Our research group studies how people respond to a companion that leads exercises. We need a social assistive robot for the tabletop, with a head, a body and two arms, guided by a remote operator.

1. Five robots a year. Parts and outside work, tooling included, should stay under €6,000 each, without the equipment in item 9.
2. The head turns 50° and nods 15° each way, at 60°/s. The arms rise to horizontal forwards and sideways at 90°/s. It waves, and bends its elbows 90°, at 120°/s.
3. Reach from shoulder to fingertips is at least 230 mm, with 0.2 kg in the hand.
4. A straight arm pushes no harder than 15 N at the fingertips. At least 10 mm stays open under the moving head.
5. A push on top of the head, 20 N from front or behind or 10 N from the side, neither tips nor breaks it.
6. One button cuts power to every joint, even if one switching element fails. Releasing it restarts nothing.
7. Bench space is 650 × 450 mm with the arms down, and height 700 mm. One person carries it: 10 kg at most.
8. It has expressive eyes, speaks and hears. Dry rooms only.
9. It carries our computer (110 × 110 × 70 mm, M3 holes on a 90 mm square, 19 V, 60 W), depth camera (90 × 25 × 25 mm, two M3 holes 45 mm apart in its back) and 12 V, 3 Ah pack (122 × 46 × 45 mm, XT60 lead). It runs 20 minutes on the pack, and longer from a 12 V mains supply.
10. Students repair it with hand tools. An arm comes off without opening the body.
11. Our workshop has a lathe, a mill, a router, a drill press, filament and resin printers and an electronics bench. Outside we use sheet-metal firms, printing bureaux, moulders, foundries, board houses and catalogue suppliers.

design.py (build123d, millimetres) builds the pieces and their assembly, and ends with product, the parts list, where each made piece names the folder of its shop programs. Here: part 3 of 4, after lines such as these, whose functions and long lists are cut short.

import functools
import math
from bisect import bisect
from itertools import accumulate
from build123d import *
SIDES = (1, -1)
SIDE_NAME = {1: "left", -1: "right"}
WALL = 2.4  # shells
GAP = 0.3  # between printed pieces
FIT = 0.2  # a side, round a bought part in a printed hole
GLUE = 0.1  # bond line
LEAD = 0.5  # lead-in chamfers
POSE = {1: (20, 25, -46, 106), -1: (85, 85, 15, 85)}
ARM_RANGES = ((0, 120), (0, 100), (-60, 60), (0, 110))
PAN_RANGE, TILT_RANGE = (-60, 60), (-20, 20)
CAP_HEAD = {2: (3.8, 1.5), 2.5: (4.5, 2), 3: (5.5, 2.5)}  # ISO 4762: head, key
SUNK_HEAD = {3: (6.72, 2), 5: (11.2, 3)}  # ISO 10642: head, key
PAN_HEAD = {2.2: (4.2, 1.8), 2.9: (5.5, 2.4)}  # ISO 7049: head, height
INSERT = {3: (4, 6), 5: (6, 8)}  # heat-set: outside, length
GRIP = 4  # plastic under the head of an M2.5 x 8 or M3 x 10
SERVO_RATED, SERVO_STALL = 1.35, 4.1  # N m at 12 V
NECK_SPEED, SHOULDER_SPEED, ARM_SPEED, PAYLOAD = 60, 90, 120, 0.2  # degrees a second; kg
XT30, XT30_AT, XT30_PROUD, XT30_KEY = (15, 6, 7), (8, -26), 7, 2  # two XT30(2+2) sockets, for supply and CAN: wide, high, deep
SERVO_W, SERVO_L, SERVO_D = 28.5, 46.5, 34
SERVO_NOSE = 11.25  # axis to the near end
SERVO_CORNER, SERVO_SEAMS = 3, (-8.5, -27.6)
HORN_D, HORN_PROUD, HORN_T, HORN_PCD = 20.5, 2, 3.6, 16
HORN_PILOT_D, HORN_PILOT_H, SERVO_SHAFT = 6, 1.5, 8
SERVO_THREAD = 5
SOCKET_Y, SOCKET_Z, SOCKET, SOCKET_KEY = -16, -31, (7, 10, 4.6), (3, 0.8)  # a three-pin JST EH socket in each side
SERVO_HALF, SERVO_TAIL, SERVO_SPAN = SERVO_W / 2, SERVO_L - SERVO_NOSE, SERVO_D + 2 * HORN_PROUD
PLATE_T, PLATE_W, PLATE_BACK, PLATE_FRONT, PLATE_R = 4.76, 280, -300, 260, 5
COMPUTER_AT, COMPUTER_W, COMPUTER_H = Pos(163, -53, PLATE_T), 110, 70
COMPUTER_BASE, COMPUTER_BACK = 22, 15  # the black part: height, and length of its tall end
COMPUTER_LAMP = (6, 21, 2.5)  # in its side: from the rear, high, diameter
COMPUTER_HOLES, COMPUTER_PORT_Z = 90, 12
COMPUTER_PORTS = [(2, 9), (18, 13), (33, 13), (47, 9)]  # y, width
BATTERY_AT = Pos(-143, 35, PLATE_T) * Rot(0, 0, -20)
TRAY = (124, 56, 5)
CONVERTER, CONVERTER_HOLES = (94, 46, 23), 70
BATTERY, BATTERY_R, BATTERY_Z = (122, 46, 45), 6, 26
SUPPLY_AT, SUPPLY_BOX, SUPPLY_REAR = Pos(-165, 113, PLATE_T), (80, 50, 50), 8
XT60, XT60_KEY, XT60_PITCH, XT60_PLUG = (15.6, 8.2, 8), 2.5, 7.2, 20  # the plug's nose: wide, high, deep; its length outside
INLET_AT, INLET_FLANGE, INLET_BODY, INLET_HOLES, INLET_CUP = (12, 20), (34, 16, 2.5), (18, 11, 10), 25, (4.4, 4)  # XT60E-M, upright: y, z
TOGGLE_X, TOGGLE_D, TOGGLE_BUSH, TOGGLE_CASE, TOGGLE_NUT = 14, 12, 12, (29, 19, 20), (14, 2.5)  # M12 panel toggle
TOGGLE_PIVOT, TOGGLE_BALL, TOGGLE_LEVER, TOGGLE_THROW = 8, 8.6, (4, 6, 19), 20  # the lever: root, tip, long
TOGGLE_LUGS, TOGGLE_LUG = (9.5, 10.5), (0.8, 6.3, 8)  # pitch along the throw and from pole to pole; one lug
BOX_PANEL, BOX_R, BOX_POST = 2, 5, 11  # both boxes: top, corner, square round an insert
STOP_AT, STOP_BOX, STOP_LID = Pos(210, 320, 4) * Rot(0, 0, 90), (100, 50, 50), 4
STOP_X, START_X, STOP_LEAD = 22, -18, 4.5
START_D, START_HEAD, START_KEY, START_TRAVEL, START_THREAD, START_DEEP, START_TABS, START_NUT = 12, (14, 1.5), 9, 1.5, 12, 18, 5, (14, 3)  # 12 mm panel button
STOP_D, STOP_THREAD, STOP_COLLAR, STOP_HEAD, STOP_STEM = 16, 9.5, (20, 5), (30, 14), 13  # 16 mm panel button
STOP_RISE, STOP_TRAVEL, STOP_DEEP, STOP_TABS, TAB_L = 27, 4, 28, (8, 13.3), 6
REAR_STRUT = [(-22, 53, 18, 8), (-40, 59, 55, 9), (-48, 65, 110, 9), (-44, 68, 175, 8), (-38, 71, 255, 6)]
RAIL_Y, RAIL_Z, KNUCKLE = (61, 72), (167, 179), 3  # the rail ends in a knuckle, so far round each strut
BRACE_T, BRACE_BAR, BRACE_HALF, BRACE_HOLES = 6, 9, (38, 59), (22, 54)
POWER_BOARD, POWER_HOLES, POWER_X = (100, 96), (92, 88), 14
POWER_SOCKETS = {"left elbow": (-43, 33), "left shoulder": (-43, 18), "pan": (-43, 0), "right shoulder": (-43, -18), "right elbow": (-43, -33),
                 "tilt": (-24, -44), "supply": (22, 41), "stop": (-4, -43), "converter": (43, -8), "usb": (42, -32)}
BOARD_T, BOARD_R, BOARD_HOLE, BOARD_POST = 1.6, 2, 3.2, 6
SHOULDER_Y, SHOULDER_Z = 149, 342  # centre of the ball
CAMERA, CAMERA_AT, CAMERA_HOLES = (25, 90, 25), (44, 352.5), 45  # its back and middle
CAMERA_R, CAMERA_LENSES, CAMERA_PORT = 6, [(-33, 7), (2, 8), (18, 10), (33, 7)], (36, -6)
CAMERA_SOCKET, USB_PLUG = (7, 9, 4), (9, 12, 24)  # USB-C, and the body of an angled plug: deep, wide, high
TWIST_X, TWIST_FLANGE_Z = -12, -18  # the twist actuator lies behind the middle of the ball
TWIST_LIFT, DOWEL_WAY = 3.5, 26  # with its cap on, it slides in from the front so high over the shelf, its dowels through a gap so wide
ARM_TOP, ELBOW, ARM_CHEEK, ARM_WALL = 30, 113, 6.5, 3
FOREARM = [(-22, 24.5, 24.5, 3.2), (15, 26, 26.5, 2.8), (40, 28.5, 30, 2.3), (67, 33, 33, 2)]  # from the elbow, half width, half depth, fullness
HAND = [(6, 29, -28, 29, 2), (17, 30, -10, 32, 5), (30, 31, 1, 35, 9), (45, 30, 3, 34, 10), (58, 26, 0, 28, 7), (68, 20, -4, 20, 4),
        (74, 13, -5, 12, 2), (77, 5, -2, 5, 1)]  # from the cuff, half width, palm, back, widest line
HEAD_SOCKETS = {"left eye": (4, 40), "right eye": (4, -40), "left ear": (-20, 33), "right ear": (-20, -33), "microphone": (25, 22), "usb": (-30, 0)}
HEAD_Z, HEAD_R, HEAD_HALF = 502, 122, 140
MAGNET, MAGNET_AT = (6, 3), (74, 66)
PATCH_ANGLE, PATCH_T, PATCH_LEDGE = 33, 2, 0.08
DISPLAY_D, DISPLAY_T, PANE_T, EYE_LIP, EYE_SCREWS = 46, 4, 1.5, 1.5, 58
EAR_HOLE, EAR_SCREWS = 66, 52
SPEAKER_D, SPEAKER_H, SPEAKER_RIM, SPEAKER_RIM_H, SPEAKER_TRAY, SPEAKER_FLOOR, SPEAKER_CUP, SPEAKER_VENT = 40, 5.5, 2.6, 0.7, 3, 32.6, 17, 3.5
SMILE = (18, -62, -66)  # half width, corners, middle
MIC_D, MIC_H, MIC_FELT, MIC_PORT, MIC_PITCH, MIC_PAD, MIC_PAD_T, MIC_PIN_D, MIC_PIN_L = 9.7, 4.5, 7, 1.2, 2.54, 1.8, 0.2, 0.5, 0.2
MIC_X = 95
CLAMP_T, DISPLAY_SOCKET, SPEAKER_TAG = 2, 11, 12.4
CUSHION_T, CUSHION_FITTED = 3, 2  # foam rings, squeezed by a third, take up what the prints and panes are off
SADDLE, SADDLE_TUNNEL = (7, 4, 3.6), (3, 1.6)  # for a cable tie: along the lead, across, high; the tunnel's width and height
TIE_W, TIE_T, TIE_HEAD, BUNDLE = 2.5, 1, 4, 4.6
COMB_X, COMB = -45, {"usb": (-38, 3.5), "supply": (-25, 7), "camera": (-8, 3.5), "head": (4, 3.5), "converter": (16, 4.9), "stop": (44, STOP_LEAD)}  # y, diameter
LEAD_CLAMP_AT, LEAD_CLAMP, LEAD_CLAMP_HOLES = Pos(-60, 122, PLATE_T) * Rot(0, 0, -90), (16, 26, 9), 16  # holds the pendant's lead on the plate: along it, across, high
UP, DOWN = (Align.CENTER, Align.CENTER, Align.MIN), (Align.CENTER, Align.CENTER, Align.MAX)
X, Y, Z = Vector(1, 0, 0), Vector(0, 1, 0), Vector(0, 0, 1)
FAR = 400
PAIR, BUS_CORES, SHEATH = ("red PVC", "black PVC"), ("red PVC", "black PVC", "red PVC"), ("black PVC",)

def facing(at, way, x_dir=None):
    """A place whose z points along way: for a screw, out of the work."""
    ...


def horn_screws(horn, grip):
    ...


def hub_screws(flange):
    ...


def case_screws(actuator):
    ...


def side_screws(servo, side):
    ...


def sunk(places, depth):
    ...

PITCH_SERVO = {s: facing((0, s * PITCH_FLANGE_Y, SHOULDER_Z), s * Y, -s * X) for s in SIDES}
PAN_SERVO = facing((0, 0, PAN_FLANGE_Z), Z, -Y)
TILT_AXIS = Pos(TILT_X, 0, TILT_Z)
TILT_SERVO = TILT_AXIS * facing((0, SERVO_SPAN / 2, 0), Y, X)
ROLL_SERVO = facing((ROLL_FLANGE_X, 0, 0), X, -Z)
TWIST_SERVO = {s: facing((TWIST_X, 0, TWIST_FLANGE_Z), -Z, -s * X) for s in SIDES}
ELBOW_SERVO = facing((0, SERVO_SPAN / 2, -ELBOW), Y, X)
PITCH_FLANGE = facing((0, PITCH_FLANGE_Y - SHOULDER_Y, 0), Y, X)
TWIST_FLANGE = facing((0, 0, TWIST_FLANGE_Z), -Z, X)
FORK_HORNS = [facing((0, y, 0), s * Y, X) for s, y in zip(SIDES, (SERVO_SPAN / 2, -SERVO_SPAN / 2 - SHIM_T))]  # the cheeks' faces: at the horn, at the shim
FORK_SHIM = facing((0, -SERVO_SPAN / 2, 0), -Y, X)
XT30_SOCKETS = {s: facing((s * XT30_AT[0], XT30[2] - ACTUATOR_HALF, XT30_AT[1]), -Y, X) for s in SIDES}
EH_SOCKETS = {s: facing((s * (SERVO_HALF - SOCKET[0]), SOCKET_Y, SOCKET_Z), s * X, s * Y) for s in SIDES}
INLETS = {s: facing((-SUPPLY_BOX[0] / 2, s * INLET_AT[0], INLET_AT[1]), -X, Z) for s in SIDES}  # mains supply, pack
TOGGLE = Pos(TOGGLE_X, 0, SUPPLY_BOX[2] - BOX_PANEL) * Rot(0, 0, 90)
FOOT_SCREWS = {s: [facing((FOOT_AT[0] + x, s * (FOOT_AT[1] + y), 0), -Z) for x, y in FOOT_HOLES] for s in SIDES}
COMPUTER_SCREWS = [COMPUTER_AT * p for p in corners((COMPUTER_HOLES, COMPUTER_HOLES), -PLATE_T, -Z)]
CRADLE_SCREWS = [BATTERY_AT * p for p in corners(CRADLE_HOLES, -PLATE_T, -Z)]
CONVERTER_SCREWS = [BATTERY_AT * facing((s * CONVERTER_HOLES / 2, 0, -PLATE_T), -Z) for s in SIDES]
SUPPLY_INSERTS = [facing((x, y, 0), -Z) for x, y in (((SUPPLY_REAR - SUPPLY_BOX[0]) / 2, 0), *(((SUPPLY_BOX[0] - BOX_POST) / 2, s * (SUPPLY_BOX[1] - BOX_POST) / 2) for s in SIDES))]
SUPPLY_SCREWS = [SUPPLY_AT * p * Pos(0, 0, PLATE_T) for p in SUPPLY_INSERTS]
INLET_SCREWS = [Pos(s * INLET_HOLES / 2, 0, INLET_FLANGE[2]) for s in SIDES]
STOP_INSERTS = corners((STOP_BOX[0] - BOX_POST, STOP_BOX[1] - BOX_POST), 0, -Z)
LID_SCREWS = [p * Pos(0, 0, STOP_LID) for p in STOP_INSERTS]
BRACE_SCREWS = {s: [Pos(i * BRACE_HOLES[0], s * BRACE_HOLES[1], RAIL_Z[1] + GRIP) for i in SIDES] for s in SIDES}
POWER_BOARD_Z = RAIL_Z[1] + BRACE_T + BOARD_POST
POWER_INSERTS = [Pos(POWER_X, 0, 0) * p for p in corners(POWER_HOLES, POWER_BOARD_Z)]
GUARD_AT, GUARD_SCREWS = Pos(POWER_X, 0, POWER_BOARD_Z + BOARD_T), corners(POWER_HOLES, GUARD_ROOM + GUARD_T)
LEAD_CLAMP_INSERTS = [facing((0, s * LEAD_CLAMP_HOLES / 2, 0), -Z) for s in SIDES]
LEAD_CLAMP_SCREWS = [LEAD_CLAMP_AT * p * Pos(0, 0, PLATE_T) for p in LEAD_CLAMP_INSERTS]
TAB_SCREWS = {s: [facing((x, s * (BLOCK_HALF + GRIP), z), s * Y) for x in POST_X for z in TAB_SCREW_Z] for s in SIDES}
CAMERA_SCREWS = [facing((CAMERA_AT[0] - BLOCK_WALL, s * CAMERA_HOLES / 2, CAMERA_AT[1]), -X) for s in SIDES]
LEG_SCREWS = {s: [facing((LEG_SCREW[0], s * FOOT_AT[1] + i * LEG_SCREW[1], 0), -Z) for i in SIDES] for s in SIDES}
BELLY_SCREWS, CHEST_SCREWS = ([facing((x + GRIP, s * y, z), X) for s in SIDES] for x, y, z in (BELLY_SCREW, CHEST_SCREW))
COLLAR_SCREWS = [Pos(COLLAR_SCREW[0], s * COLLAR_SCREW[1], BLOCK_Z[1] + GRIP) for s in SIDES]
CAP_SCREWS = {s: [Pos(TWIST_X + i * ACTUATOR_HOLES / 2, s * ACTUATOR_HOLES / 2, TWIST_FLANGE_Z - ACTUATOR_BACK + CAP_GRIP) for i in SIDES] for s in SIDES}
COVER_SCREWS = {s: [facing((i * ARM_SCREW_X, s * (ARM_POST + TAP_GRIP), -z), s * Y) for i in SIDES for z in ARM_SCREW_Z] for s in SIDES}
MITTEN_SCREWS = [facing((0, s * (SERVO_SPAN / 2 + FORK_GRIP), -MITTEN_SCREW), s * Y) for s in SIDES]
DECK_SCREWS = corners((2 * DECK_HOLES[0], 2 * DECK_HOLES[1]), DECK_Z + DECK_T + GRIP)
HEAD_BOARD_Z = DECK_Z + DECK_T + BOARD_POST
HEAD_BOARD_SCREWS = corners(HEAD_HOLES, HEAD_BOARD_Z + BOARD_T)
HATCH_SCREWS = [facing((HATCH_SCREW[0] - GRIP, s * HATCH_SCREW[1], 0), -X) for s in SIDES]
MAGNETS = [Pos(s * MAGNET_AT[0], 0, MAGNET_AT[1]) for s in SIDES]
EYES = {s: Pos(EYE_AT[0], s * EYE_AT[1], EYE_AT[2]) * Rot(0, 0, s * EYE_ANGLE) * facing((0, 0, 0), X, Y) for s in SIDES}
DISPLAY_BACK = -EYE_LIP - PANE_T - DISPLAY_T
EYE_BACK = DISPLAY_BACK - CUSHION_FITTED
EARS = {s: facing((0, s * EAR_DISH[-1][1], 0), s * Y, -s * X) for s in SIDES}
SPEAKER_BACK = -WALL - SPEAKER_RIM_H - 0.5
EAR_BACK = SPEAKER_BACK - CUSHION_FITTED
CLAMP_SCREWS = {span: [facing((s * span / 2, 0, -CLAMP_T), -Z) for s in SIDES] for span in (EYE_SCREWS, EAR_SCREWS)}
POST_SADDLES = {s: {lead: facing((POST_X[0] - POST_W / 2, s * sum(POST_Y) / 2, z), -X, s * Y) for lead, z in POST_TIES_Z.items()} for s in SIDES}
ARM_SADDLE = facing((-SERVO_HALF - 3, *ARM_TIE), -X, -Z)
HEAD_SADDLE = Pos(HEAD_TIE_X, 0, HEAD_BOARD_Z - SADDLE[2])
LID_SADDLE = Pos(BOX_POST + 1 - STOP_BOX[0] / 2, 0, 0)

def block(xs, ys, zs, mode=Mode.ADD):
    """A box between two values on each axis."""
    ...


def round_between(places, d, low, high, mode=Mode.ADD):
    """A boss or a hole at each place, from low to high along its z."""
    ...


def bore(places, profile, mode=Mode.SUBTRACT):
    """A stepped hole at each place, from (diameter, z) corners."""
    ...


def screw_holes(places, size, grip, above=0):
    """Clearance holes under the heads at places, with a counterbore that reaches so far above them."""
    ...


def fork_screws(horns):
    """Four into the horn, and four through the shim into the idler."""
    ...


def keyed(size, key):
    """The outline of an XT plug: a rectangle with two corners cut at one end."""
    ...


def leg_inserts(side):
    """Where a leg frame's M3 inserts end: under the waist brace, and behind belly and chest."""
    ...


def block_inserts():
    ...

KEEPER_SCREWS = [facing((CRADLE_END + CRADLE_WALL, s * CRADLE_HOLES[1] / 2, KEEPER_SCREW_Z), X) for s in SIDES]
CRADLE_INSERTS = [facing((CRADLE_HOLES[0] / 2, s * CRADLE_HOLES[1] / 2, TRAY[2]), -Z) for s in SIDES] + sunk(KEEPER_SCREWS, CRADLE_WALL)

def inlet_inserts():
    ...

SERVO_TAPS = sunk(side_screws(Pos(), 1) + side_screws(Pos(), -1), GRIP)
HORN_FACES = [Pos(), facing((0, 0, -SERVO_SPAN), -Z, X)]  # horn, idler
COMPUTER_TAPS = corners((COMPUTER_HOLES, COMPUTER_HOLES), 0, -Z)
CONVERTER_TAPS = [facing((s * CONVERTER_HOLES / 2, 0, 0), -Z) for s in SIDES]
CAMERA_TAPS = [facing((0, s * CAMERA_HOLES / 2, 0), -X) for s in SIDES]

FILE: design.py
def make_hinge_servo_case():
    socket = eh_outline()
    with BuildPart() as case:
        block((-SERVO_HALF, SERVO_HALF), (-SERVO_TAIL, SERVO_NOSE), (-HORN_PROUD - SERVO_D, -HORN_PROUD))
        chamfer(case.edges().filter_by(Axis.Z), SERVO_CORNER)
        with BuildSketch(*[Plane.XY.offset(z) for z in SERVO_SEAMS]):  # the case is in three parts
            Rectangle(FAR / 4, FAR / 4)
            with Locations((0, SERVO_NOSE - SERVO_L / 2)):
                Rectangle(SERVO_W - 0.6, SERVO_L - 0.6, mode=Mode.SUBTRACT)
        extrude(amount=0.4, mode=Mode.SUBTRACT)
        bore(HORN_FACES, [(SERVO_SHAFT + GLUE, -SERVO_SPAN / 2 - 1), (SERVO_SHAFT + GLUE, -HORN_T - GLUE), (HORN_D + 0.5, -HORN_T - GLUE), (HORN_D + 0.5, 0)])
        round_between(SERVO_TAPS, 2.5, -SERVO_THREAD, 0, Mode.SUBTRACT)
        for place in EH_SOCKETS.values():
            extrude(place * socket, amount=SOCKET[0], mode=Mode.SUBTRACT)
    return case.part


def make_hinge_servo_horn():
    with BuildPart() as output:
        Cylinder(SERVO_SHAFT / 2, SERVO_SPAN, align=DOWN)
        bore(HORN_FACES, [(HORN_D, -HORN_T), (HORN_D, 0), (HORN_PILOT_D, 0), (HORN_PILOT_D, HORN_PILOT_H - GAP), (HORN_PILOT_D - 2 * GAP, HORN_PILOT_H)], Mode.ADD)
        round_between([p for face in HORN_FACES for p in horn_screws(face, 0)], 2, -HORN_T, 0, Mode.SUBTRACT)
    return output.part


def eh_outline():
    """A JST EH plug's section, with its key."""
    with BuildSketch() as outline:
        Rectangle(*SOCKET[1:])
        with Locations((0, SOCKET[2] / 2)):
            Rectangle(*SOCKET_KEY, align=(Align.CENTER, Align.MIN))
    return outline.sketch


def plug(outline, length):
    with BuildPart() as housing:
        extrude(outline, amount=length)
        chamfer(housing.edges().group_by(Axis.Z)[0], GAP)
    return housing.part


def make_actuator_plug():
    return plug(keyed(XT30, XT30_KEY), XT30[2] + XT30_PROUD)


def make_servo_plug():
    return plug(eh_outline(), SOCKET[0] + 1)


def make_battery_plug():
    return plug(keyed(XT60, XT60_KEY), XT60[2] + XT60_PLUG)


def make_camera_plug():  # angled: its lead leaves downward
    with BuildPart() as angled:
        with Locations((0, 0, USB_PLUG[1] / 2 - 1)):
            Box(*USB_PLUG, align=(Align.MAX, Align.CENTER, Align.MAX))
        fillet(angled.edges().filter_by(Axis.X), 2)
        Box(*CAMERA_SOCKET, align=(Align.MIN, Align.CENTER, Align.CENTER))
    return angled.part


def make_supply_inlet():
    socket = keyed(XT60, XT60_KEY)
    with BuildPart() as inlet:
        with BuildSketch():
            RectangleRounded(*INLET_FLANGE[:2], 4)
        extrude(amount=INLET_FLANGE[2])
        Box(*INLET_BODY, align=DOWN)
        round_between([Pos(s * XT60_PITCH / 2, 0, -INLET_BODY[2]) for s in SIDES], INLET_CUP[0], -INLET_CUP[1], 0)  # solder cups
        extrude(Pos(0, 0, INLET_FLANGE[2]) * socket, amount=-XT60[2], mode=Mode.SUBTRACT)
        screw_holes(INLET_SCREWS, 3, INLET_FLANGE[2])
    return inlet.part


def make_main_switch_body():
    with BuildPart() as switch:
        Box(*TOGGLE_CASE, align=DOWN)
        chamfer(switch.edges().group_by(Axis.Z)[0], 1)
        bore([Pos()], [(TOGGLE_D, 0), (TOGGLE_D, TOGGLE_BUSH - LEAD), (TOGGLE_D - 2 * LEAD, TOGGLE_BUSH)], Mode.ADD)
        round_between([Pos(0, 0, TOGGLE_PIVOT)], TOGGLE_BALL + GLUE, -(TOGGLE_BALL + GLUE) / 2, TOGGLE_BUSH, Mode.SUBTRACT)
        with Locations((0, 0, -TOGGLE_CASE[2])):
            with GridLocations(*TOGGLE_LUGS, 3, 2):
                Box(*TOGGLE_LUG, align=DOWN)
    return switch.part


def make_main_switch_lever():
    root, tip, length = TOGGLE_LEVER
    with BuildPart() as lever:
        with Locations((0, 0, TOGGLE_PIVOT)):
            Sphere(TOGGLE_BALL / 2)
            Cone(root / 2, tip / 2, length + tip / 2, align=UP)
        fillet(lever.edges().group_by(Axis.Z)[-1], tip / 3)
    return lever.part


def panel_nut(d, across, high):
    with BuildPart() as nut:
        with BuildSketch():
            RegularPolygon(across / 2, 6, major_radius=False)
            Circle(d / 2, mode=Mode.SUBTRACT)
        extrude(amount=high)
    return nut.part


def make_main_switch_nut():
    return panel_nut(TOGGLE_D, *TOGGLE_NUT)


def make_start_button_body():
    with BuildPart() as button:
        Cylinder(START_HEAD[0] / 2, START_HEAD[1], align=UP)
        chamfer(button.edges().sort_by(Axis.Z)[-1], 0.8)
        Cylinder(START_D / 2, START_THREAD, align=DOWN)
        Cylinder(START_D / 2 - 1, START_DEEP, align=DOWN)
        with Locations((0, 0, -START_DEEP)):
            with GridLocations(0, START_TABS, 1, 2):
                Box(2.2, 0.5, TAB_L, align=DOWN)
        round_between([Pos()], START_KEY + GLUE, -1 - GLUE - START_TRAVEL, START_HEAD[1], Mode.SUBTRACT)
    return button.part


def make_start_button_key():
    with BuildPart() as key:
        round_between([Pos()], START_KEY, -1, START_HEAD[1] + GAP)
        fillet(key.edges().sort_by(Axis.Z)[-1], 0.25)
    return key.part


def make_start_button_nut():
    return panel_nut(START_D, *START_NUT)


def make_computer_base():
    half = COMPUTER_W / 2
    with BuildPart() as base:
        Box(COMPUTER_W, COMPUTER_W, COMPUTER_H, align=UP)
        fillet(base.edges().filter_by(Axis.Z), 2)
        block((COMPUTER_BACK - half, FAR), (-FAR, FAR), (COMPUTER_BASE, FAR), Mode.SUBTRACT)
        for z in (7, 14):  # two USB ports in the side
            block((half - 28, half - 15), (-half, 9 - half), (z, z + 5), Mode.SUBTRACT)
        round_between([facing((COMPUTER_LAMP[0] - half, -half, COMPUTER_LAMP[1]), -Y)], COMPUTER_LAMP[2], -1, 0, Mode.SUBTRACT)
        block((half - 6, half), (-20, 18), (6, 17), Mode.SUBTRACT)  # pin header in front
        for y, width in COMPUTER_PORTS:  # supply and USB behind
            block((-half, 9 - half), (y - width / 2, y + width / 2), (COMPUTER_PORT_Z - 3, COMPUTER_PORT_Z + 3), Mode.SUBTRACT)
        round_between(COMPUTER_TAPS, 3, -7, 0, Mode.SUBTRACT)
    return base.part


def make_computer_cover():
    half = COMPUTER_W / 2
    with BuildPart() as cover:
        block((COMPUTER_BACK - half, half), (-half, half), (COMPUTER_BASE, COMPUTER_H))
        fillet(cover.edges().filter_by(Axis.Z).group_by(Axis.X)[-1], 2)
        with BuildSketch(Plane.XZ.offset(half), Plane.XZ.offset(-half)):  # slanted vents
            with Locations((COMPUTER_BACK / 2, COMPUTER_H - 14)):
                with GridLocations(6.5, 0, 17, 1):
                    Rectangle(3, 40, rotation=35)
                Rectangle(COMPUTER_W - COMPUTER_BACK - 8, 22, mode=Mode.INTERSECT)
        extrude(amount=6, both=True, mode=Mode.SUBTRACT)
    return cover.part


def make_battery():
    with BuildPart() as pack:
        Box(*BATTERY, align=UP)
        fillet(pack.edges().filter_by(Axis.X), BATTERY_R)
    return pack.part


def make_converter():
    with BuildPart() as converter:
        Box(*CONVERTER, align=UP)
        fillet(converter.edges().filter_by(Axis.Z), 3)
        round_between(CONVERTER_TAPS, 3, -8, 0, Mode.SUBTRACT)
    return converter.part


def make_camera():
    with BuildPart() as camera:
        with BuildSketch(Plane.YZ):
            RectangleRounded(*CAMERA[1:], CAMERA_R)
        extrude(amount=CAMERA[0])
        chamfer(camera.edges().group_by(Axis.X)[-1], 1)
        with BuildSketch(Plane.YZ.offset(CAMERA[0])):
            for y, d in CAMERA_LENSES:
                with Locations((y, 2)):
                    Circle(d / 2)
        extrude(amount=-1.5, mode=Mode.SUBTRACT)
        with Locations((0, *CAMERA_PORT)):
            Box(*CAMERA_SOCKET, align=(Align.MIN, Align.CENTER, Align.CENTER), mode=Mode.SUBTRACT)
        round_between(CAMERA_TAPS, 3, -6, 0, Mode.SUBTRACT)
    return camera.part


def make_display():
    with BuildPart() as display:
        Cylinder(DISPLAY_D / 2, DISPLAY_T, align=UP)
        with Locations((0, -DISPLAY_SOCKET, 0)):
            Box(20, 5, 4, align=DOWN)
    return display.part


def make_speaker_basket():
    a, b, g = SPEAKER_D / 2 - SPEAKER_RIM - 0.8, SPEAKER_FLOOR / 2, -SPEAKER_RIM_H
    with BuildPart() as basket:
        with BuildSketch(Plane.XZ):  # 0.5 mm sheet, pressed to a tray with a flat rim
            with BuildLine():
                Polyline((0, -SPEAKER_TRAY), (b, -SPEAKER_TRAY), (a, g), (SPEAKER_D / 2, g), (SPEAKER_D / 2, g - 0.5),
                         (a + 0.5, g - 0.5), (b + 0.4, -SPEAKER_TRAY - 0.5), (0, -SPEAKER_TRAY - 0.5), close=True)
            make_face()
        revolve(axis=Axis.Z)
        with PolarLocations((SPEAKER_CUP + SPEAKER_FLOOR) / 4, 6):
            Cylinder(SPEAKER_VENT / 2, 100, mode=Mode.SUBTRACT)
        with Locations((0, 0, -SPEAKER_H)):
            Cylinder(SPEAKER_CUP / 2, SPEAKER_H - SPEAKER_TRAY, align=(Align.CENTER, Align.CENTER, Align.MIN))  # the magnet in its cup
        fillet(basket.edges().group_by(Axis.Z)[0], 0.5)
    return basket.part


def make_speaker_cone():
    a, g, c = SPEAKER_D / 2 - SPEAKER_RIM, -SPEAKER_RIM_H, SPEAKER_CUP * 0.36
    roll, low = 0.07 * SPEAKER_D, -SPEAKER_TRAY + 0.6
    with BuildPart() as cone:
        with BuildSketch(Plane.XZ):  # rim, roll, cone and dome: one curve drawn twice, 0.25 mm apart
            with BuildLine():
                for up in (0, 0.25):
                    Line((a - 0.02, g + up), (a - 0.8, g + up))
                    ThreePointArc((a - 0.8, g + up), (a - 0.8 - roll / 2, g + up + 0.1 * roll), (a - 0.8 - roll, g + up))
                    Line((a - 0.8 - roll, g + up), (c, low + up))
                    ThreePointArc((c, low + up), (c / 2, low + up + 0.19 * c), (0, low + up + 0.25 * c))
                Line((a - 0.02, g), (a - 0.02, g + 0.25))
                Line((0, low + 0.25 * c), (0, low + 0.25 * c + 0.25))
            make_face()
        revolve(axis=Axis.Z)
    return cone.part


def make_speaker_gasket():
    with BuildPart() as gasket:
        Cylinder(SPEAKER_D / 2, SPEAKER_RIM_H, align=(Align.CENTER, Align.CENTER, Align.MAX))
        Cylinder(SPEAKER_D / 2 - SPEAKER_RIM, SPEAKER_RIM_H, align=(Align.CENTER, Align.CENTER, Align.MAX), mode=Mode.SUBTRACT)
    return gasket.part


def make_speaker_terminals():
    wide = (SPEAKER_FLOOR - SPEAKER_CUP) / 2 - 0.6
    with BuildPart() as terminals:
        with Locations((0, -(SPEAKER_FLOOR + SPEAKER_CUP) / 4, -SPEAKER_TRAY - 0.5)):
            Box(SPEAKER_CUP * 0.38, wide, 0.6, align=(Align.CENTER, Align.CENTER, Align.MAX))
        with Locations((-SPEAKER_CUP * 0.1, -(SPEAKER_FLOOR + SPEAKER_CUP) / 4, -SPEAKER_TRAY - 1.1),
                       (SPEAKER_CUP * 0.1, -(SPEAKER_FLOOR + SPEAKER_CUP) / 4, -SPEAKER_TRAY - 1.1)):
            Cylinder(min(wide, SPEAKER_CUP * 0.2) * 0.4, 0.2, align=(Align.CENTER, Align.CENTER, Align.MAX))  # solder
    return terminals.part


def make_microphone_can():
    with BuildPart() as can:
        Cylinder(MIC_D / 2, MIC_H, align=(Align.CENTER, Align.CENTER, Align.MIN))
        fillet(can.edges().group_by(Axis.Z)[-1], 0.25)
        fillet(can.edges().group_by(Axis.Z)[0], 0.15)  # the edge is rolled over the board
        Cylinder(MIC_D / 2 - 0.6, 0.2, align=(Align.CENTER, Align.CENTER, Align.MIN), mode=Mode.SUBTRACT)
        with Locations((0, 0, 0.2)):
            Cylinder(MIC_D / 2 - 0.2, MIC_H - 0.4, align=(Align.CENTER, Align.CENTER, Align.MIN), mode=Mode.SUBTRACT)
        with Locations((0, 0, MIC_H)):
            Cylinder(MIC_PORT / 2, 1, mode=Mode.SUBTRACT)
    return can.part


def make_microphone_cloth():
    with BuildPart() as cloth:
        with Locations((0, 0, MIC_H)):
            Cylinder(MIC_FELT / 2, 0.2, align=(Align.CENTER, Align.CENTER, Align.MIN))
    return cloth.part


def make_microphone_board():
    with BuildPart() as board:
        with Locations((0, 0, 0.2)):
            Cylinder(MIC_D / 2 - 0.2, 0.4, align=(Align.CENTER, Align.CENTER, Align.MIN))
    return board.part


def make_microphone_terminals():
    with BuildPart() as terminals:
        with Locations((-MIC_PITCH / 2, 0, 0.2), (MIC_PITCH / 2, 0, 0.2)):
            Cylinder(MIC_PAD / 2, MIC_PAD_T + 0.2, align=(Align.CENTER, Align.CENTER, Align.MAX))
            Cylinder(MIC_PIN_D / 2, MIC_PIN_L + 0.2, align=(Align.CENTER, Align.CENTER, Align.MAX))
        with Locations((MIC_PITCH / 2, 0, 0.2)):  # the track that joins ground to the can
            Box(MIC_D / 2 - 0.6 - MIC_PITCH / 2, MIC_PAD / 2, 0.05, align=(Align.MIN, Align.CENTER, Align.MAX))
    return terminals.part


def make_stop_button_body():
    with BuildPart() as collar:
        Cylinder(STOP_COLLAR[0] / 2, STOP_COLLAR[1], align=UP)
        fillet(collar.edges().group_by(Axis.Z)[-1], 1.2)
        Cylinder(STOP_D / 2, STOP_THREAD, align=DOWN)
        with Locations((0, 0, STOP_COLLAR[1])):
            Cylinder(STOP_STEM / 2 + 0.15, 10, mode=Mode.SUBTRACT)
    return collar.part


def make_stop_button_head():
    with BuildPart() as head:
        with Locations((0, 0, STOP_RISE)):
            Cylinder(STOP_HEAD[0] / 2, STOP_HEAD[1], align=DOWN)
        fillet(head.edges().group_by(Axis.Z)[-1], STOP_HEAD[1] / 2)
        fillet(head.edges().group_by(Axis.Z)[0], 1.5)
        round_between([Pos()], STOP_STEM, STOP_TRAVEL, STOP_RISE - 2)
    return head.part


def make_stop_button_nut():
    with BuildPart() as nut:
        with Locations((0, 0, -BOX_PANEL)):
            Cylinder(STOP_COLLAR[0] / 2, 4, align=DOWN)
            with PolarLocations(STOP_COLLAR[0] / 2, 12):
                Cylinder(1, 4, align=DOWN, mode=Mode.SUBTRACT)
            Cylinder(STOP_D / 2, 4, align=DOWN, mode=Mode.SUBTRACT)
    return nut.part


def make_stop_button_contacts():
    with BuildPart() as contacts:
        with Locations((0, 0, -STOP_THREAD)):
            Box(STOP_COLLAR[0], STOP_COLLAR[0], 6, align=DOWN)
            fillet(contacts.edges().filter_by(Axis.Z), 2)
            Box(17.3, 17.8, STOP_DEEP - STOP_THREAD, align=DOWN)
        with Locations((0, 0, -STOP_DEEP)):
            with GridLocations(*STOP_TABS, 2, 2):
                Box(2.8, 0.5, TAB_L, align=DOWN)
    return contacts.part


def make_cable_tie():  # drawn tight round a saddle and its lead
    low, high = SADDLE_TUNNEL[1], SADDLE[2] + BUNDLE
    with BuildPart() as band:
        with BuildSketch(Plane.YZ):
            with Locations((0, (low + high) / 2)):
                RectangleRounded(BUNDLE + 2 * TIE_T, high - low + 2 * TIE_T, TIE_T)
                Rectangle(BUNDLE, high - low, mode=Mode.SUBTRACT)
        extrude(amount=TIE_W / 2, both=True)
        with Locations((0, BUNDLE / 2 + TIE_T / 2, high - 1)):
            Box(TIE_HEAD, TIE_HEAD - 1, TIE_HEAD, align=(Align.CENTER, Align.MIN, Align.CENTER))
    return band.part


def make_magnet():
    with BuildPart() as magnet:
        Cylinder(MAGNET[0] / 2, MAGNET[1], align=UP)
    return magnet.part


def make_insert(size):
    with BuildPart() as insert:
        Cylinder(INSERT[size][0] / 2, INSERT[size][1], align=DOWN)
        Cylinder(size / 2, INSERT[size][1], align=DOWN, mode=Mode.SUBTRACT)
    return insert.part


def make_cap_screw(size, length):
    head, key = CAP_HEAD[size]
    with BuildPart() as screw:
        bore([Pos()], [(0.8 * size, -length), (size, 0.1 * size - length), (size, 0), (head, 0), (head, 0.9 * size), (head - 0.2 * size, size)], Mode.ADD)
        with BuildSketch(Plane.XY.offset(size)):
            RegularPolygon(key / 2, 6, major_radius=False)
        extrude(amount=-0.55 * size, mode=Mode.SUBTRACT)
    return screw.part


def make_sunk_screw(size, length):
    head, key = SUNK_HEAD[size]
    with BuildPart() as screw:
        bore([Pos()], [(0.8 * size, -length), (size, 0.1 * size - length), (size, (size - head) / 2), (head, 0)], Mode.ADD)
        with BuildSketch():
            RegularPolygon(key / 2, 6, major_radius=False)
        extrude(amount=-0.44 * size, mode=Mode.SUBTRACT)
    return screw.part


def make_tapping_screw(size, length):
    head, high = PAN_HEAD[size]
    with BuildPart() as screw:
        bore([Pos()], [(0.2 * size, -length), (size, 0.8 * size - length), (size, 0), (head, 0), (head, 0.58 * high), (0.66 * head, high)], Mode.ADD)
        with BuildSketch(Plane.XY.offset(high)):
            Rectangle(size, size / 4)
            Rectangle(size / 4, size)
        extrude(amount=-high / 2, mode=Mode.SUBTRACT)
    return screw.part


# ================================================================ what goes where, and in which order

places, units, bodies, joins, order, joints, drives, tools, cables = {}, {}, {"torso": []}, [], [], [], [], [], []
HEAD = Pos(0, 0, HEAD_Z)
BATTERY_ENDS = {"front": BATTERY_AT, "rear": BATTERY_AT * Rot(0, 0, 180)}
BATTERY_PLUG = SUPPLY_AT * INLETS[-1] * Pos(0, 0, INLET_FLANGE[2] - XT60[2])
CAMERA_PLUG = Pos(CAMERA_AT[0], CAMERA_PORT[0], CAMERA_AT[1] + CAMERA_PORT[1])
STOP_BUTTON_AT, START_BUTTON_AT = (STOP_AT * Pos(x, 0, STOP_BOX[2]) for x in (STOP_X, START_X))


def along(place, way=Z):
    """A direction of a place, in the robot's frame."""
    return tuple((place * Pos(*way)).position - place.position)


def at(place, *point):
    return tuple((place * Pos(*point)).position)


def copy_of(piece, link, place):
    places.setdefault(piece, []).append(place)
    name = f"{piece}-{len(places[piece])}"
    bodies.setdefault(link, []).append(name)
    return name


def step(steps, names, way=Z, travel=30):
    steps.append({"put": names, "from": tuple(way), "travel": travel})


def put(steps, piece, link, place, way=Z, travel=30):
    name = copy_of(piece, link, place)
    step(steps, [name], way, travel)
    return name


def drive_in(steps, piece, link, spots, travel=40):
    """Screws, inserts and the like: each goes in along its own axis, those of one direction in one step."""
    names, ways = [], {}
    for spot in spots:
        names.append(copy_of(piece, link, spot))
        ways.setdefault(tuple(round(v, 6) + 0.0 for v in along(spot)), []).append(names[-1])
    for way, same in ways.items():
        step(steps, same, way, travel)
    return names


def with_inserts(piece, link, place, spots, large=()):
    """The first steps of a group: a print, and the inserts that are melted into it."""
    steps = []
    name = put(steps, piece, link, place)
    inserts = drive_in(steps, "Insert M3", link, spots, 10) + drive_in(steps, "Insert M5", link, large, 12)
    joins.extend([insert, name, "press"] for insert in inserts)  # knurled, and pressed in hot so that the plastic flows round them
    return name, steps


def put_group(steps, group, own, way=Z, travel=30):
    steps.append({"group": group, "steps": own})
    step(steps, ["@" + group], way, travel)


def servo(steps, joint, on, moves, place, horn, path, span, speed, kind="Servo"):
    """An actuator or servo, the joint that it makes and its drive. place: its case; horn: its output."""
    unit = units[joint] = [copy_of(f"{kind} case", on, place), copy_of(f"{kind} horn", moves, horn)]
    steps.append({"put": unit, "path": [along(place, move) for move in path]})
    joints.append({"name": joint, "type": "hinge", "on": on, "moves": moves, "at": at(place, 0, 0, 0), "axis": span[0], "range": span[1]})
    drives.append({"joint": joint, "by": unit, "rated": SERVO_RATED, "peak": SERVO_STALL, "speed": speed})


def put_hub(steps, piece, link, place, joint, flange, reach):
    """A hub is pressed onto its actuator's dowels and screwed down."""
    name = put(steps, piece, link, place, along(flange), 20)
    joins.append([name, units[joint][1], "press"])
    drive_in(steps, "Hub screw", link, hub_screws(flange), reach)
    return name


def fasten_fork(link, axis):
    put(order, "Fork shim", link, axis * FORK_SHIM, along(axis, X), 25)
    drive_in(order, "Fork screw", link, fork_screws([axis * horn for horn in FORK_HORNS]), 15)


def plug_in(steps, piece, link, sockets, unit):
    """Plugs, which hold by the grip of their contacts."""
    joins.extend([put(steps, piece, link, socket, along(socket), 9), unit, "press"] for socket in sockets)


def tie(steps, link, saddle, piece):
    name = copy_of("Cable tie", link, saddle)
    steps.append({"put": [name], "in_place": "tied"})
    joins.append([name, piece, "tie"])


def arm_frames(side):
    pitch, roll, twist, elbow = POSE[side]
    shoulder = Pos(0, side * SHOULDER_Y, SHOULDER_Z) * Rot(0, -pitch, 0)
    yoke = shoulder * Rot(side * roll, 0, 0)
    upper = yoke * Pos(TWIST_X, 0, 0) * Rot(0, 0, side * twist)
    return shoulder * Rot(90 - 90 * side, 0, 0), yoke, upper, upper * Pos(0, 0, -ELBOW) * Rot(0, -elbow, 0)


def arm_span(side, k, axis):
    return tuple(axis), [end - POSE[side][k] for end in ARM_RANGES[k]]


def plan_frame():
    for s in SIDES:
        _, steps = with_inserts(f"{SIDE_NAME[s].title()} leg frame", "torso", Pos(), leg_inserts(s), sunk(FOOT_SCREWS[s], PLATE_T))
        put_group(order, f"{SIDE_NAME[s]} leg", steps)
        drive_in(order, "Foot screw", "torso", FOOT_SCREWS[s], 15)
    _, steps = with_inserts("Waist brace", "torso", Pos(), POWER_INSERTS)
    put(steps, "Power board", "torso", Pos(POWER_X, 0, POWER_BOARD_Z))
    put(steps, "Board cover", "torso", GUARD_AT, Z, 40)
    drive_in(steps, "Hub screw", "torso", [GUARD_AT * p for p in GUARD_SCREWS])
    put_group(order, "waist", steps, -X, 130)
    drive_in(order, "Frame screw", "torso", BRACE_SCREWS[1] + BRACE_SCREWS[-1], 15)

    _, steps = with_inserts("Shoulder block", "torso", Pos(), block_inserts())
    camera = put(steps, "Camera", "torso", Pos(CAMERA_AT[0], 0, CAMERA_AT[1]), X)
    drive_in(steps, "Frame screw", "torso", CAMERA_SCREWS, 100)
    joins.append([put(steps, "Camera plug", "torso", CAMERA_PLUG, -X, 100), camera, "press"])
    for s, side in SIDE_NAME.items():
        servo(steps, f"{side} pitch", "torso", f"{side} shoulder", PITCH_SERVO[s], arm_frames(s)[0] * PITCH_FLANGE,
              [(0, 0, -10), (0, -70, 0)], arm_span(s, 0, -Y), SHOULDER_SPEED)
        drive_in(steps, "Frame screw", "torso", case_screws(PITCH_SERVO[s]))
        plug_in(steps, "Actuator plug", "torso", [PITCH_SERVO[s] * p for p in XT30_SOCKETS.values()], units[f"{side} pitch"][0])
    servo(steps, "neck pan", "torso", "neck", PAN_SERVO, PAN_SERVO, [(0, 0, -90)], (tuple(Z), PAN_RANGE), NECK_SPEED)
    drive_in(steps, "Frame screw", "torso", case_screws(PAN_SERVO))
    plug_in(steps, "Actuator plug", "torso", [PAN_SERVO * XT30_SOCKETS[1]], units["neck pan"][0])
    put_group(order, "shoulders", steps, Z, 90)
    drive_in(order, "Frame screw", "torso", TAB_SCREWS[1] + TAB_SCREWS[-1])


def plan_shells():
    put(order, "Belly shell", "torso", Pos(), X, 110)
    drive_in(order, "Frame screw", "torso", BELLY_SCREWS)
    for s, side in SIDE_NAME.items():
        _, steps = with_inserts(f"{side.title()} leg cover", "torso", Pos(), sunk(LEG_SCREWS[s], PLATE_T))
        put_group(order, f"{side} leg cover", steps, X, 140)
        drive_in(order, "Base screw", "torso", LEG_SCREWS[s], 15)
    put(order, "Chest shell", "torso", Pos(), X, 110)
    drive_in(order, "Frame screw", "torso", CHEST_SCREWS)
    put(order, "Collar", "torso", Pos(), Z, 110)
    drive_in(order, "Frame screw", "torso", COLLAR_SCREWS)


def plan_arm(s):
    side, (bracket, yoke, upper, fore) = SIDE_NAME[s], arm_frames(s)
    links = [f"{side} {link}" for link in ("shoulder", "ball", "upper arm", "forearm")]
    roll, twist = bracket * ROLL_SERVO, yoke * TWIST_SERVO[s]
    put_hub(order, "Shoulder bracket", links[0], bracket, f"{side} pitch", bracket * PITCH_FLANGE, 50)
    servo(order, f"{side} roll", links[0], links[1], roll, yoke * ROLL_SERVO, [(0, 0, -20)], arm_span(s, 1, along(yoke, s * X)), SHOULDER_SPEED)
    drive_in(order, "Frame screw", links[0], case_screws(roll), 15)
    plug_in(order, "Actuator plug", links[0], [roll * p for p in XT30_SOCKETS.values()], units[f"{side} roll"][0])
    put_hub(order, "Shoulder yoke", links[1], yoke, f"{side} roll", yoke * ROLL_SERVO, 25)
    steps = []
    servo(steps, f"{side} twist", links[1], links[2], twist, upper * TWIST_FLANGE, [(0, 0, -10)], arm_span(s, 2, along(yoke, s * Z)), ARM_SPEED)
    put(steps, f"{side.title()} shoulder cap", links[1], yoke, along(yoke), 60)
    drive_in(steps, "Short screw", links[1], [yoke * p for p in CAP_SCREWS[s]])
    order.extend([{"group": f"{side} ball", "steps": steps}, {"put": [f"@{side} ball"], "path": [along(yoke, Z * TWIST_LIFT), along(yoke, X * 80)]}])
    drive_in(order, "Frame screw", links[1], case_screws(twist), 15)
    plug_in(order, "Actuator plug", links[1], [twist * XT30_SOCKETS[s]], units[f"{side} twist"][0])
    frame = put_hub(order, "Upper arm frame", links[2], upper, f"{side} twist", upper * TWIST_FLANGE, 90)
    servo(order, f"{side} elbow", links[2], links[3], upper * ELBOW_SERVO, fore * FORK_HORNS[0],
          [(0, 50, 0)], arm_span(s, 3, along(upper, -Y)), ARM_SPEED, "Hinge servo")
    drive_in(order, "Servo screw", links[2], side_screws(upper * ELBOW_SERVO, 1), 15)
    plug_in(order, "Servo plug", links[2], [upper * ELBOW_SERVO * EH_SOCKETS[-1]], units[f"{side} elbow"][0])
    put(order, "Forearm", links[3], fore, along(fore, -Z), 60)
    fasten_fork(links[3], fore)
    put(order, f"{side.title()} mitten", links[3], fore * Pos(0, 0, -FOREARM[-1][0]), along(fore, -Z), 50)
    drive_in(order, "Mitten screw", links[3], [fore * p for p in MITTEN_SCREWS], 20)
    tie(order, links[2], upper * ARM_SADDLE, frame)
    for saddle in POST_SADDLES[s].values():
        tie(order, "torso", saddle, f"{side.title()} leg frame-1")
    for half, piece in ((s, "outer"), (-s, "inner")):
        cover = copy_of(f"{side.title()} {piece} arm cover", links[2], upper)
        order.append({"put": [cover], "path": [along(upper, (0, half * 4, 0)), along(upper, (0, half * 32, -12))]})
        drive_in(order, "Cover screw", links[2], [upper * p for p in COVER_SCREWS[half]], 12)
    tools.append({"on": f"{side.title()} mitten-1", "at": at(fore, 0, 0, -FOREARM[-1][0] - HAND[3][0]), "payload_kg": PAYLOAD})

def plan_head():
    put_hub(order, "Neck yoke", "neck", Pos(), "neck pan", PAN_SERVO, 60)
    servo(order, "neck tilt", "neck", "head", TILT_SERVO, TILT_SERVO, [(0, -50, 0)], (tuple(Y), TILT_RANGE), NECK_SPEED, "Hinge servo")
    drive_in(order, "Servo screw", "neck", side_screws(TILT_SERVO, -1), 16)
    plug_in(order, "Servo plug", "neck", [TILT_SERVO * EH_SOCKETS[-1]], units["neck tilt"][0])
    frame, steps = with_inserts("Head frame", "head", Pos(), sunk(DECK_SCREWS, GRIP) + sunk(HEAD_BOARD_SCREWS, BOARD_T))
    put(steps, "Head board", "head", Pos(0, 0, HEAD_BOARD_Z))
    drive_in(steps, "Short screw", "head", HEAD_BOARD_SCREWS)
    put_group(order, "head frame", steps, Z, 60)
    fasten_fork("head", TILT_AXIS)
    tie(order, "head", HEAD_SADDLE, frame)

    face, steps = with_inserts("Face shell", "head", HEAD, [HEAD * p for p in sunk(HATCH_SCREWS, GRIP)])
    glued = [put(steps, "Magnet", "head", HEAD * p * Pos(0, 0, -MAGNET[1]), Z, 6) for p in MAGNETS]
    microphone = [copy_of(f"Microphone {part}", "head", HEAD * facing((MIC_X - MIC_H, 0, SMILE[2]), X, Y)) for part in ("can", "cloth", "board", "terminals")]
    step(steps, microphone, -X)
    glued.append(microphone[0])
    for s, side in SIDE_NAME.items():
        eye, ear, own = HEAD * EYES[s], HEAD * EARS[s], []
        glued.append(put(own, f"{side.title()} eye surround", "head", HEAD))
        for piece, z in (("Eye pane", -EYE_LIP - PANE_T), ("Display", DISPLAY_BACK), ("Display cushion", DISPLAY_BACK - CUSHION_T), ("Display clamp", EYE_BACK)):
            put(own, piece, "head", eye * Pos(0, 0, z), along(eye, -Z), 20)
        drive_in(own, "Cover screw", "head", [eye * Pos(0, 0, EYE_BACK) * p for p in CLAMP_SCREWS[EYE_SCREWS]], 12)
        put_group(steps, f"{side} eye", own, along(Rot(0, 0, s * PATCH_ANGLE), X), 50)
        own = []
        glued.append(put(own, "Ear disc", "head", ear))
        step(own, [copy_of(f"Speaker {part}", "head", ear * Pos(0, 0, -WALL)) for part in ("basket", "cone", "gasket", "terminals")], -s * Y, 20)
        put(own, "Speaker cushion", "head", ear * Pos(0, 0, SPEAKER_BACK - CUSHION_T), -s * Y, 20)
        put(own, "Speaker clamp", "head", ear * Pos(0, 0, EAR_BACK), -s * Y, 20)
        drive_in(own, "Cover screw", "head", [ear * Pos(0, 0, EAR_BACK) * p for p in CLAMP_SCREWS[EAR_SCREWS]], 12)
        put_group(steps, f"{side} ear", own, s * Y, 30)
    joins.extend([piece, face, "glue"] for piece in glued)
    put_group(order, "face", steps, Z, 100)
    drive_in(order, "Frame screw", "head", DECK_SCREWS, 160)
    put(order, "Rear shell", "head", HEAD, -X, 30)
    drive_in(order, "Frame screw", "head", [HEAD * p for p in HATCH_SCREWS])

    steps = []
    crown = put(steps, "Crown", "head", HEAD)
    glued = [put(steps, "Magnet", "head", HEAD * p, -Z, 8) for p in MAGNETS] + [put(steps, "Brow band", "head", HEAD, Z, 60)]
    joins.extend([piece, crown, "glue"] for piece in glued)
    joins.extend([f"Magnet-{k}", f"Magnet-{k + len(MAGNETS)}", "magnet"] for k in (1, 2))
    put_group(order, "crown", steps, Z, 40)


def keeper(end):
    put(order, "Battery keeper", "torso", end, Z, 80)
    drive_in(order, "Short screw", "torso", [end * p for p in KEEPER_SCREWS], 10)


def plan_base():
    put(order, "Base plate", "torso", Pos())
    put(order, "Battery tray", "torso", BATTERY_AT)
    put(order, "Converter", "torso", BATTERY_AT)
    drive_in(order, "Base screw", "torso", CONVERTER_SCREWS, 15)
    for name, end in BATTERY_ENDS.items():
        _, steps = with_inserts("Battery cradle", "torso", end, [end * p for p in CRADLE_INSERTS])
        put_group(order, f"{name} cradle", steps, Z, 40)
    drive_in(order, "Long base screw", "torso", CRADLE_SCREWS, 20)
    keeper(BATTERY_ENDS["front"])

    _, steps = with_inserts("Supply box", "torso", SUPPLY_AT, [SUPPLY_AT * p for p in SUPPLY_INSERTS + inlet_inserts()])
    toggle = SUPPLY_AT * TOGGLE
    switch = [copy_of("Main switch body", "torso", toggle), copy_of("Main switch lever", "main switch", toggle)]
    step(steps, switch, -Z, 80)
    put(steps, "Main switch nut", "torso", toggle * Pos(0, 0, BOX_PANEL), Z, 35)
    joints.append({"name": "main switch", "type": "hinge", "on": "torso", "moves": "main switch", "at": at(toggle, 0, 0, TOGGLE_PIVOT),
                   "axis": along(toggle, Y), "range": [-TOGGLE_THROW, TOGGLE_THROW], "holds_by": switch})
    for inlet in INLETS.values():
        put(steps, "Supply inlet", "torso", SUPPLY_AT * inlet, -X, 20)
        drive_in(steps, "Short screw", "torso", [SUPPLY_AT * inlet * p for p in INLET_SCREWS], 15)
    put_group(order, "supply box", steps)
    drive_in(order, "Base screw", "torso", SUPPLY_SCREWS, 15)


def plan_pendant():
    _, steps = with_inserts("Stop box", "torso", STOP_AT, [STOP_AT * p for p in STOP_INSERTS])
    stop = [copy_of("Stop button body", "torso", STOP_BUTTON_AT), copy_of("Stop button head", "stop button", STOP_BUTTON_AT)]
    step(steps, stop)
    put(steps, "Stop button nut", "torso", STOP_BUTTON_AT, -Z, 60)
    put(steps, "Stop button contacts", "torso", STOP_BUTTON_AT, -Z, 60)
    start = [copy_of("Start button body", "torso", START_BUTTON_AT), copy_of("Start button key", "start button", START_BUTTON_AT)]
    step(steps, start)
    put(steps, "Start button nut", "torso", START_BUTTON_AT * Pos(0, 0, -BOX_PANEL - START_NUT[1]), -Z, 60)
    tie(steps, "torso", STOP_AT * LID_SADDLE, put(steps, "Stop box lid", "torso", STOP_AT, -Z, 20))
    drive_in(steps, "Base screw", "torso", [STOP_AT * p for p in LID_SCREWS], 15)
    put_group(order, "pendant", steps)
    _, steps = with_inserts("Lead clamp", "torso", LEAD_CLAMP_AT, [LEAD_CLAMP_AT * p for p in LEAD_CLAMP_INSERTS])
    put_group(order, "lead clamp", steps)
    drive_in(order, "Base screw", "torso", LEAD_CLAMP_SCREWS, 15)
    for name, pair, place, travel in (("stop button", stop, STOP_BUTTON_AT, STOP_TRAVEL), ("start button", start, START_BUTTON_AT, START_TRAVEL)):
        joints.append({"name": name, "type": "slide", "on": "torso", "moves": name, "at": at(place, 0, 0, 0), "axis": tuple(-Z), "range": [0, travel], "holds_by": pair})


def plan_computer_and_battery():
    step(order, [copy_of(piece, "torso", COMPUTER_AT) for piece in ("Computer base", "Computer cover")], X, 40)
    drive_in(order, "Base screw", "torso", COMPUTER_SCREWS, 15)
    put(order, "Battery", "torso", BATTERY_AT * Pos(0, 0, BATTERY_Z), along(BATTERY_AT, -X), 130)
    keeper(BATTERY_ENDS["rear"])
    plug_in(order, "Battery plug", "torso", [BATTERY_PLUG], f"Supply inlet-{len(INLETS)}")


# Supply rails:
#   12 V, 30 A: from the NiMH pack (own fuse and thermal switch; half an hour to an hour) or, for long sessions, a 12 V 30 A mains supply.
#     Each has an XT60 inlet. The main switch picks one or neither, in both poles, and feeds the power board and its 30 A blade fuse by 14 AWG leads.
#     The pack is charged where it lies, by its own plug.
#   12 V drive rail (23 A with all ten stalled), behind a 30 A DC relay and a soft-start MOSFET in series. Each of the two hangs on one of the stop
#     button's NC contacts, by the pendant's six-core lead, and cuts all ten drives. Only the start button brings the rail back:
#     a small relay holds both from the supply's side, so that a joint which is moved by hand, and generates, can't reach a coil.
#     It also drops when the computer goes off, so that nothing drains a flat pack.
#   19 V (4.2 A) from the converter, for the computer and what hangs on its USB ports: 68 W. It draws 6.3 A at 12 V and 7.5 A at its 10 V cut-off,
#     ahead of the relay, through a 10 A fuse, a 10 A plug and 16 AWG leads.
#   5 V from the computer's USB 3 ports (0.9 A each): camera 0.7 A, head board 0.7 A with both speakers at 1 W.
# Each drive holds its own motor driver and magnetic encoder, and has no brake. Six leads leave the power board, each behind a resettable fuse:
#   to pitch, roll and twist of each shoulder, in a chain: 6.9 A at stall, 7 A fuse, 18 AWG and a CAN pair, 10 A plug at the board, 15 A at the actuators;
#   to the pan: the same lead, 2.3 A, 2.5 A fuse;
#   to each elbow and to the tilt, one servo a lead: 2.3 A, 2.5 A fuse, 22 AWG with one data core, 3 A plugs.
# The power board turns USB into both buses. The head board drives two displays and two speakers, and reads the microphone.
# Plus is red: at the square end of each XT60, on the main switch's front pole, and on pin 1 of the speakers' and the microphone's plugs.
SUPPLY_CORE, CONVERTER_CORE, ACTUATOR_CORE, SERVO_CORE, SIGNAL_CORE, USB_LEAD = 3.4, 2.4, 2, 1.6, 1.2, 3.5

ROLL_LOOPS = {1: [(-60, 96, 276), (-80, 106, 258), (-108, 108, 262), (-124, 106, 292), (-118, 102, 322), (-96, 100, 330)],
              -1: [(-56, -90, 291), (-68, -96, 316), (-64, -106, 340), (-52, -120, 336), (-50, -120, 296), (-42, -108, 266), (-26, -104, 258)]}
TWIST_LOOPS = {1: [(-82, -43, -20), (-78, -40, -46), (-56, -36, -60), (-34, -37, -44), (-22, -39, -20)],
               -1: [(-82, -43, -20), (-84, -38, -48), (-68, -28, -72), (-42, -18, -74), (-24, -13, -54)]}
ELBOW_LOOPS = {1: [(-58, 102, 238), (-66, 114, 204), (-72, 142, 184), (-76, 172, 200), (-74, 194, 240), (-66, 202, 278), (-52, 199, 298)],
               -1: [(-60, -90, 257), (-54, -98, 274), (-28, -96, 275), (10, -96, 272), (36, -100, 252), (34, -116, 230), (22, -152, 234), (8, -184, 256)]}


def cable(d, cores, start, route, end, apart=None, twist=0):
    """A lead of one or more cores through (link, point, direction if it is held there), which leaves along start and arrives along end.
    apart: from core to core at the start; they have closed up by the third point. twist: degrees that they turn about each other on the way."""
    points = [Vector(point) for _, point, _ in route]
    runs = [b - a for a, b in zip(points, points[1:])]
    free = [start, *(a / a.length ** 2 * b.length + b / b.length ** 2 * a.length for a, b in zip(runs, runs[1:])), end]
    ways = [Vector(given or way).normalized() for (_, _, given), way in zip(route, free)]
    radius = (d + GLUE) / 2 / math.sin(math.pi / len(cores)) if len(cores) > 1 else 0
    for k, finish in enumerate(cores):
        out, through = Vector(apart or X + Y + Z), []
        for (link, _, _), point, way in zip(route, points, ways):
            out = (out - way * out.dot(way)).normalized()
            off = radius + (Vector(apart).length / 2 - radius) * max(0, 1 - len(through) / 2) if apart else radius
            turn = 360 * k / len(cores) + twist * len(through) / len(runs)
            through.append([link, tuple(point + out.rotate(Axis((0, 0, 0), way), turn) * off), tuple(way)])
        cables.append({"d": d, "finish": finish, "through": through})


def on(link, place, *points, side=1):
    return [(link, at(place, x, side * y, z), None) for x, y, z in points]


def fixed(*points, side=1):
    return on("torso", Pos(), *points, side=side)


def tied(link, saddle):
    """The straight run of a lead over a saddle."""
    return [(link, at(saddle, s * (SADDLE[0] / 2 + 1), 0, SADDLE[2] + BUNDLE / 2), along(saddle, X)) for s in (-1, 1)]


def combed(name):
    """The straight run of a lead up through the waist brace's comb."""
    return [("torso", (COMB_X, COMB[name][0], z), tuple(Z)) for z in (RAIL_Z[1] - 1, RAIL_Z[1] + BRACE_T + 1)]


def plug_end(link, socket, length):
    """Where a lead leaves its plug, and which way."""
    return on(link, socket, (0, 0, length + GLUE), (0, 0, length + 1)), Vector(along(socket))


def actuator_plug(link, actuator, side):
    return plug_end(link, actuator * XT30_SOCKETS[side], XT30[2] + XT30_PROUD)


def servo_plug(link, servo_place, side):
    return plug_end(link, servo_place * EH_SOCKETS[side], SOCKET[0] + 1)


def board_socket(name):
    if name in POWER_SOCKETS:
        return on("torso", Pos(POWER_X, 0, POWER_BOARD_Z + BOARD_T) * Pos(*POWER_SOCKETS[name]), (0, 0, GAP), (0, 0, 16))
    return on("head", Pos(*HEAD_SOCKETS[name], HEAD_BOARD_Z + BOARD_T), (0, 0, GAP), (0, 0, 8))


def computer_port(k):
    return on("torso", COMPUTER_AT * Pos(-COMPUTER_W / 2, COMPUTER_PORTS[k][0], COMPUTER_PORT_Z), (8.5, 0, 0), (-10, 0, 0))


def bus(d, first, route, last):
    cable(d, BUS_CORES, first[1], first[0] + route + last[0][::-1], -last[1])


def plan_servo_leads():
    for s, side in SIDE_NAME.items():
        bracket, yoke, upper, _ = arm_frames(s)
        shoulder, links = bracket * Rot(90 - 90 * s, 0, 0), [f"{side} {link}" for link in ("shoulder", "ball", "upper arm")]
        roll, twist = bracket * ROLL_SERVO, yoke * TWIST_SERVO[s]
        lead = fixed((-20, 24, 250), (6, 41, 294), side=s)
        bus(ACTUATOR_CORE, (board_socket(f"{side} shoulder"), Z), lead, actuator_plug("torso", PITCH_SERVO[s], -s))

        lead = fixed((-14, 44, 298), (-30, 46, 290), (-46, 53, 286), side=s) + tied("torso", POST_SADDLES[s]["roll"])
        lead += fixed(*ROLL_LOOPS[s][:3]) + on(links[0], Pos(), *ROLL_LOOPS[s][3:])
        bus(ACTUATOR_CORE, actuator_plug("torso", PITCH_SERVO[s], s), lead, actuator_plug(links[0], roll, -s))

        lead = on(links[0], shoulder, *TWIST_LOOPS[s][:3], side=s) + on(links[1], shoulder, *TWIST_LOOPS[s][3:], side=s)
        bus(ACTUATOR_CORE, actuator_plug(links[0], roll, s), lead, actuator_plug(links[1], twist, s))

        lead = fixed((-34, 36, 232), (-47, 52, 250), side=s) + tied("torso", POST_SADDLES[s]["elbow"])
        lead += fixed(*ELBOW_LOOPS[s][:3]) + on(links[0], Pos(), *ELBOW_LOOPS[s][3:])
        lead += on(links[2], upper, (-39, -9, -46), (-28, -10, -55)) + tied(links[2], upper * ARM_SADDLE) + on(links[2], upper, (-24, -11.5, -89))
        bus(SERVO_CORE, (board_socket(f"{side} elbow"), Z), lead, servo_plug(links[2], upper * ELBOW_SERVO, -1))

    bus(ACTUATOR_CORE, (board_socket("pan"), Z), fixed((-33, -3, 270), (-44, -8, 325), (-42, -8, 345)), actuator_plug("torso", PAN_SERVO, 1))
    lead = fixed((-18, -38, 256), (-52, -20, 304), (-60, -6, 340), (-47, -3, 364), (-38, -3, 381))  # it hangs in a bight for the pan
    lead += on("neck", Pos(), (-37, -3, 398), (-29, -4, 406), (-15, -7, 406), (-4, -10, 416), (5, -12, 431))  # under the stop bar's path
    bus(SERVO_CORE, (board_socket("tilt"), Z), lead, servo_plug("neck", TILT_SERVO, -1))


def plan_supply_leads():
    lead = on("torso", BATTERY_AT * Pos(-BATTERY[0] / 2, 0, BATTERY_Z + BATTERY[2] / 2), (-GAP, 0, 0), (-12, 0, 0)) + fixed((-246, 68, 52), (-266, 84, 40), (-253, 100, 27))
    cable(SUPPLY_CORE, PAIR, along(BATTERY_AT, -X), lead + plug_end("torso", BATTERY_PLUG, XT60[2] + XT60_PLUG)[0][::-1], X, -Z * XT60_PITCH)

    lugs = SUPPLY_AT * Pos(TOGGLE_X, 0, SUPPLY_BOX[2] - BOX_PANEL - TOGGLE_CASE[2] - TOGGLE_LUG[2])
    for s, inlet in INLETS.items():  # from each inlet's cups to the toggle's outer lugs
        y = s * (TOGGLE_LUGS[0] + (TOGGLE_LUG[0] + SUPPLY_CORE) / 2)
        for pole, finish, dip in zip(SIDES, PAIR[::-1], ([], [(-6, y, -3.5)])):  # the upper cup, at the chamfered end, is minus
            cup = on("torso", SUPPLY_AT * inlet, (pole * XT60_PITCH / 2, 0, -INLET_BODY[2] - INLET_CUP[1] - GLUE))
            cable(SUPPLY_CORE, [finish], X, cup + on("torso", lugs, *dip, (-pole * TOGGLE_LUGS[1] / 2, y, 3)), X + Z * len(dip))

    x, y, _, r = REAR_STRUT[2]  # the leads from its middle lugs are wound twice round the right rear strut
    turns = [(x + (r + 7) * math.cos(math.radians(a)), (r + 7) * math.sin(math.radians(a)) - y - 1, 116 + (a - 180) / 32) for a in range(180, 1036, 45)]
    lead = on("torso", lugs, (0, 0, -GLUE), (6, 0, -11), (20, 0, -15.8), (32, 0, -15.8)) + fixed((-92, 96, 10), (-72, 52, 24), (-66, 16, 48), (-64, -16, 68), (-63, -44, 101))
    lead += fixed(*turns, (-29, -62, 143), (-31, -44, 148), (-42, -28, 162)) + combed("supply") + fixed((-42, -23, 222), (-18, -8, 242), (14, 24, 244), (33, 39, 226))
    cable(SUPPLY_CORE, PAIR, -Z, lead + board_socket("supply")[::-1], -Z, X * TOGGLE_LUGS[1])

    end = BATTERY_AT * Pos(CONVERTER[0] / 2, 0, TRAY[2] + 7)
    lead = on("torso", end, (GAP, 5, 0), (20, 5, 0)) + fixed((-58, 14, 34), (-52, 16, 110)) + combed("converter")
    lead += fixed((-44, 16, 232), (-22, 12, 264), (30, 0, 262), (54, -7, 234))
    cable(CONVERTER_CORE, PAIR, along(end, X), lead + board_socket("converter")[::-1], -Z, Vector(along(end, Y)) * (CONVERTER_CORE + FIT))
    lead = on("torso", end, (GAP, -5, 0), (20, -5, 0)) + fixed((-40, -2, 10), (10, -13, 8), (50, -24, 9), (78, -46, 14))
    cable(USB_LEAD, SHEATH, along(end, X), lead + computer_port(0)[::-1], X)
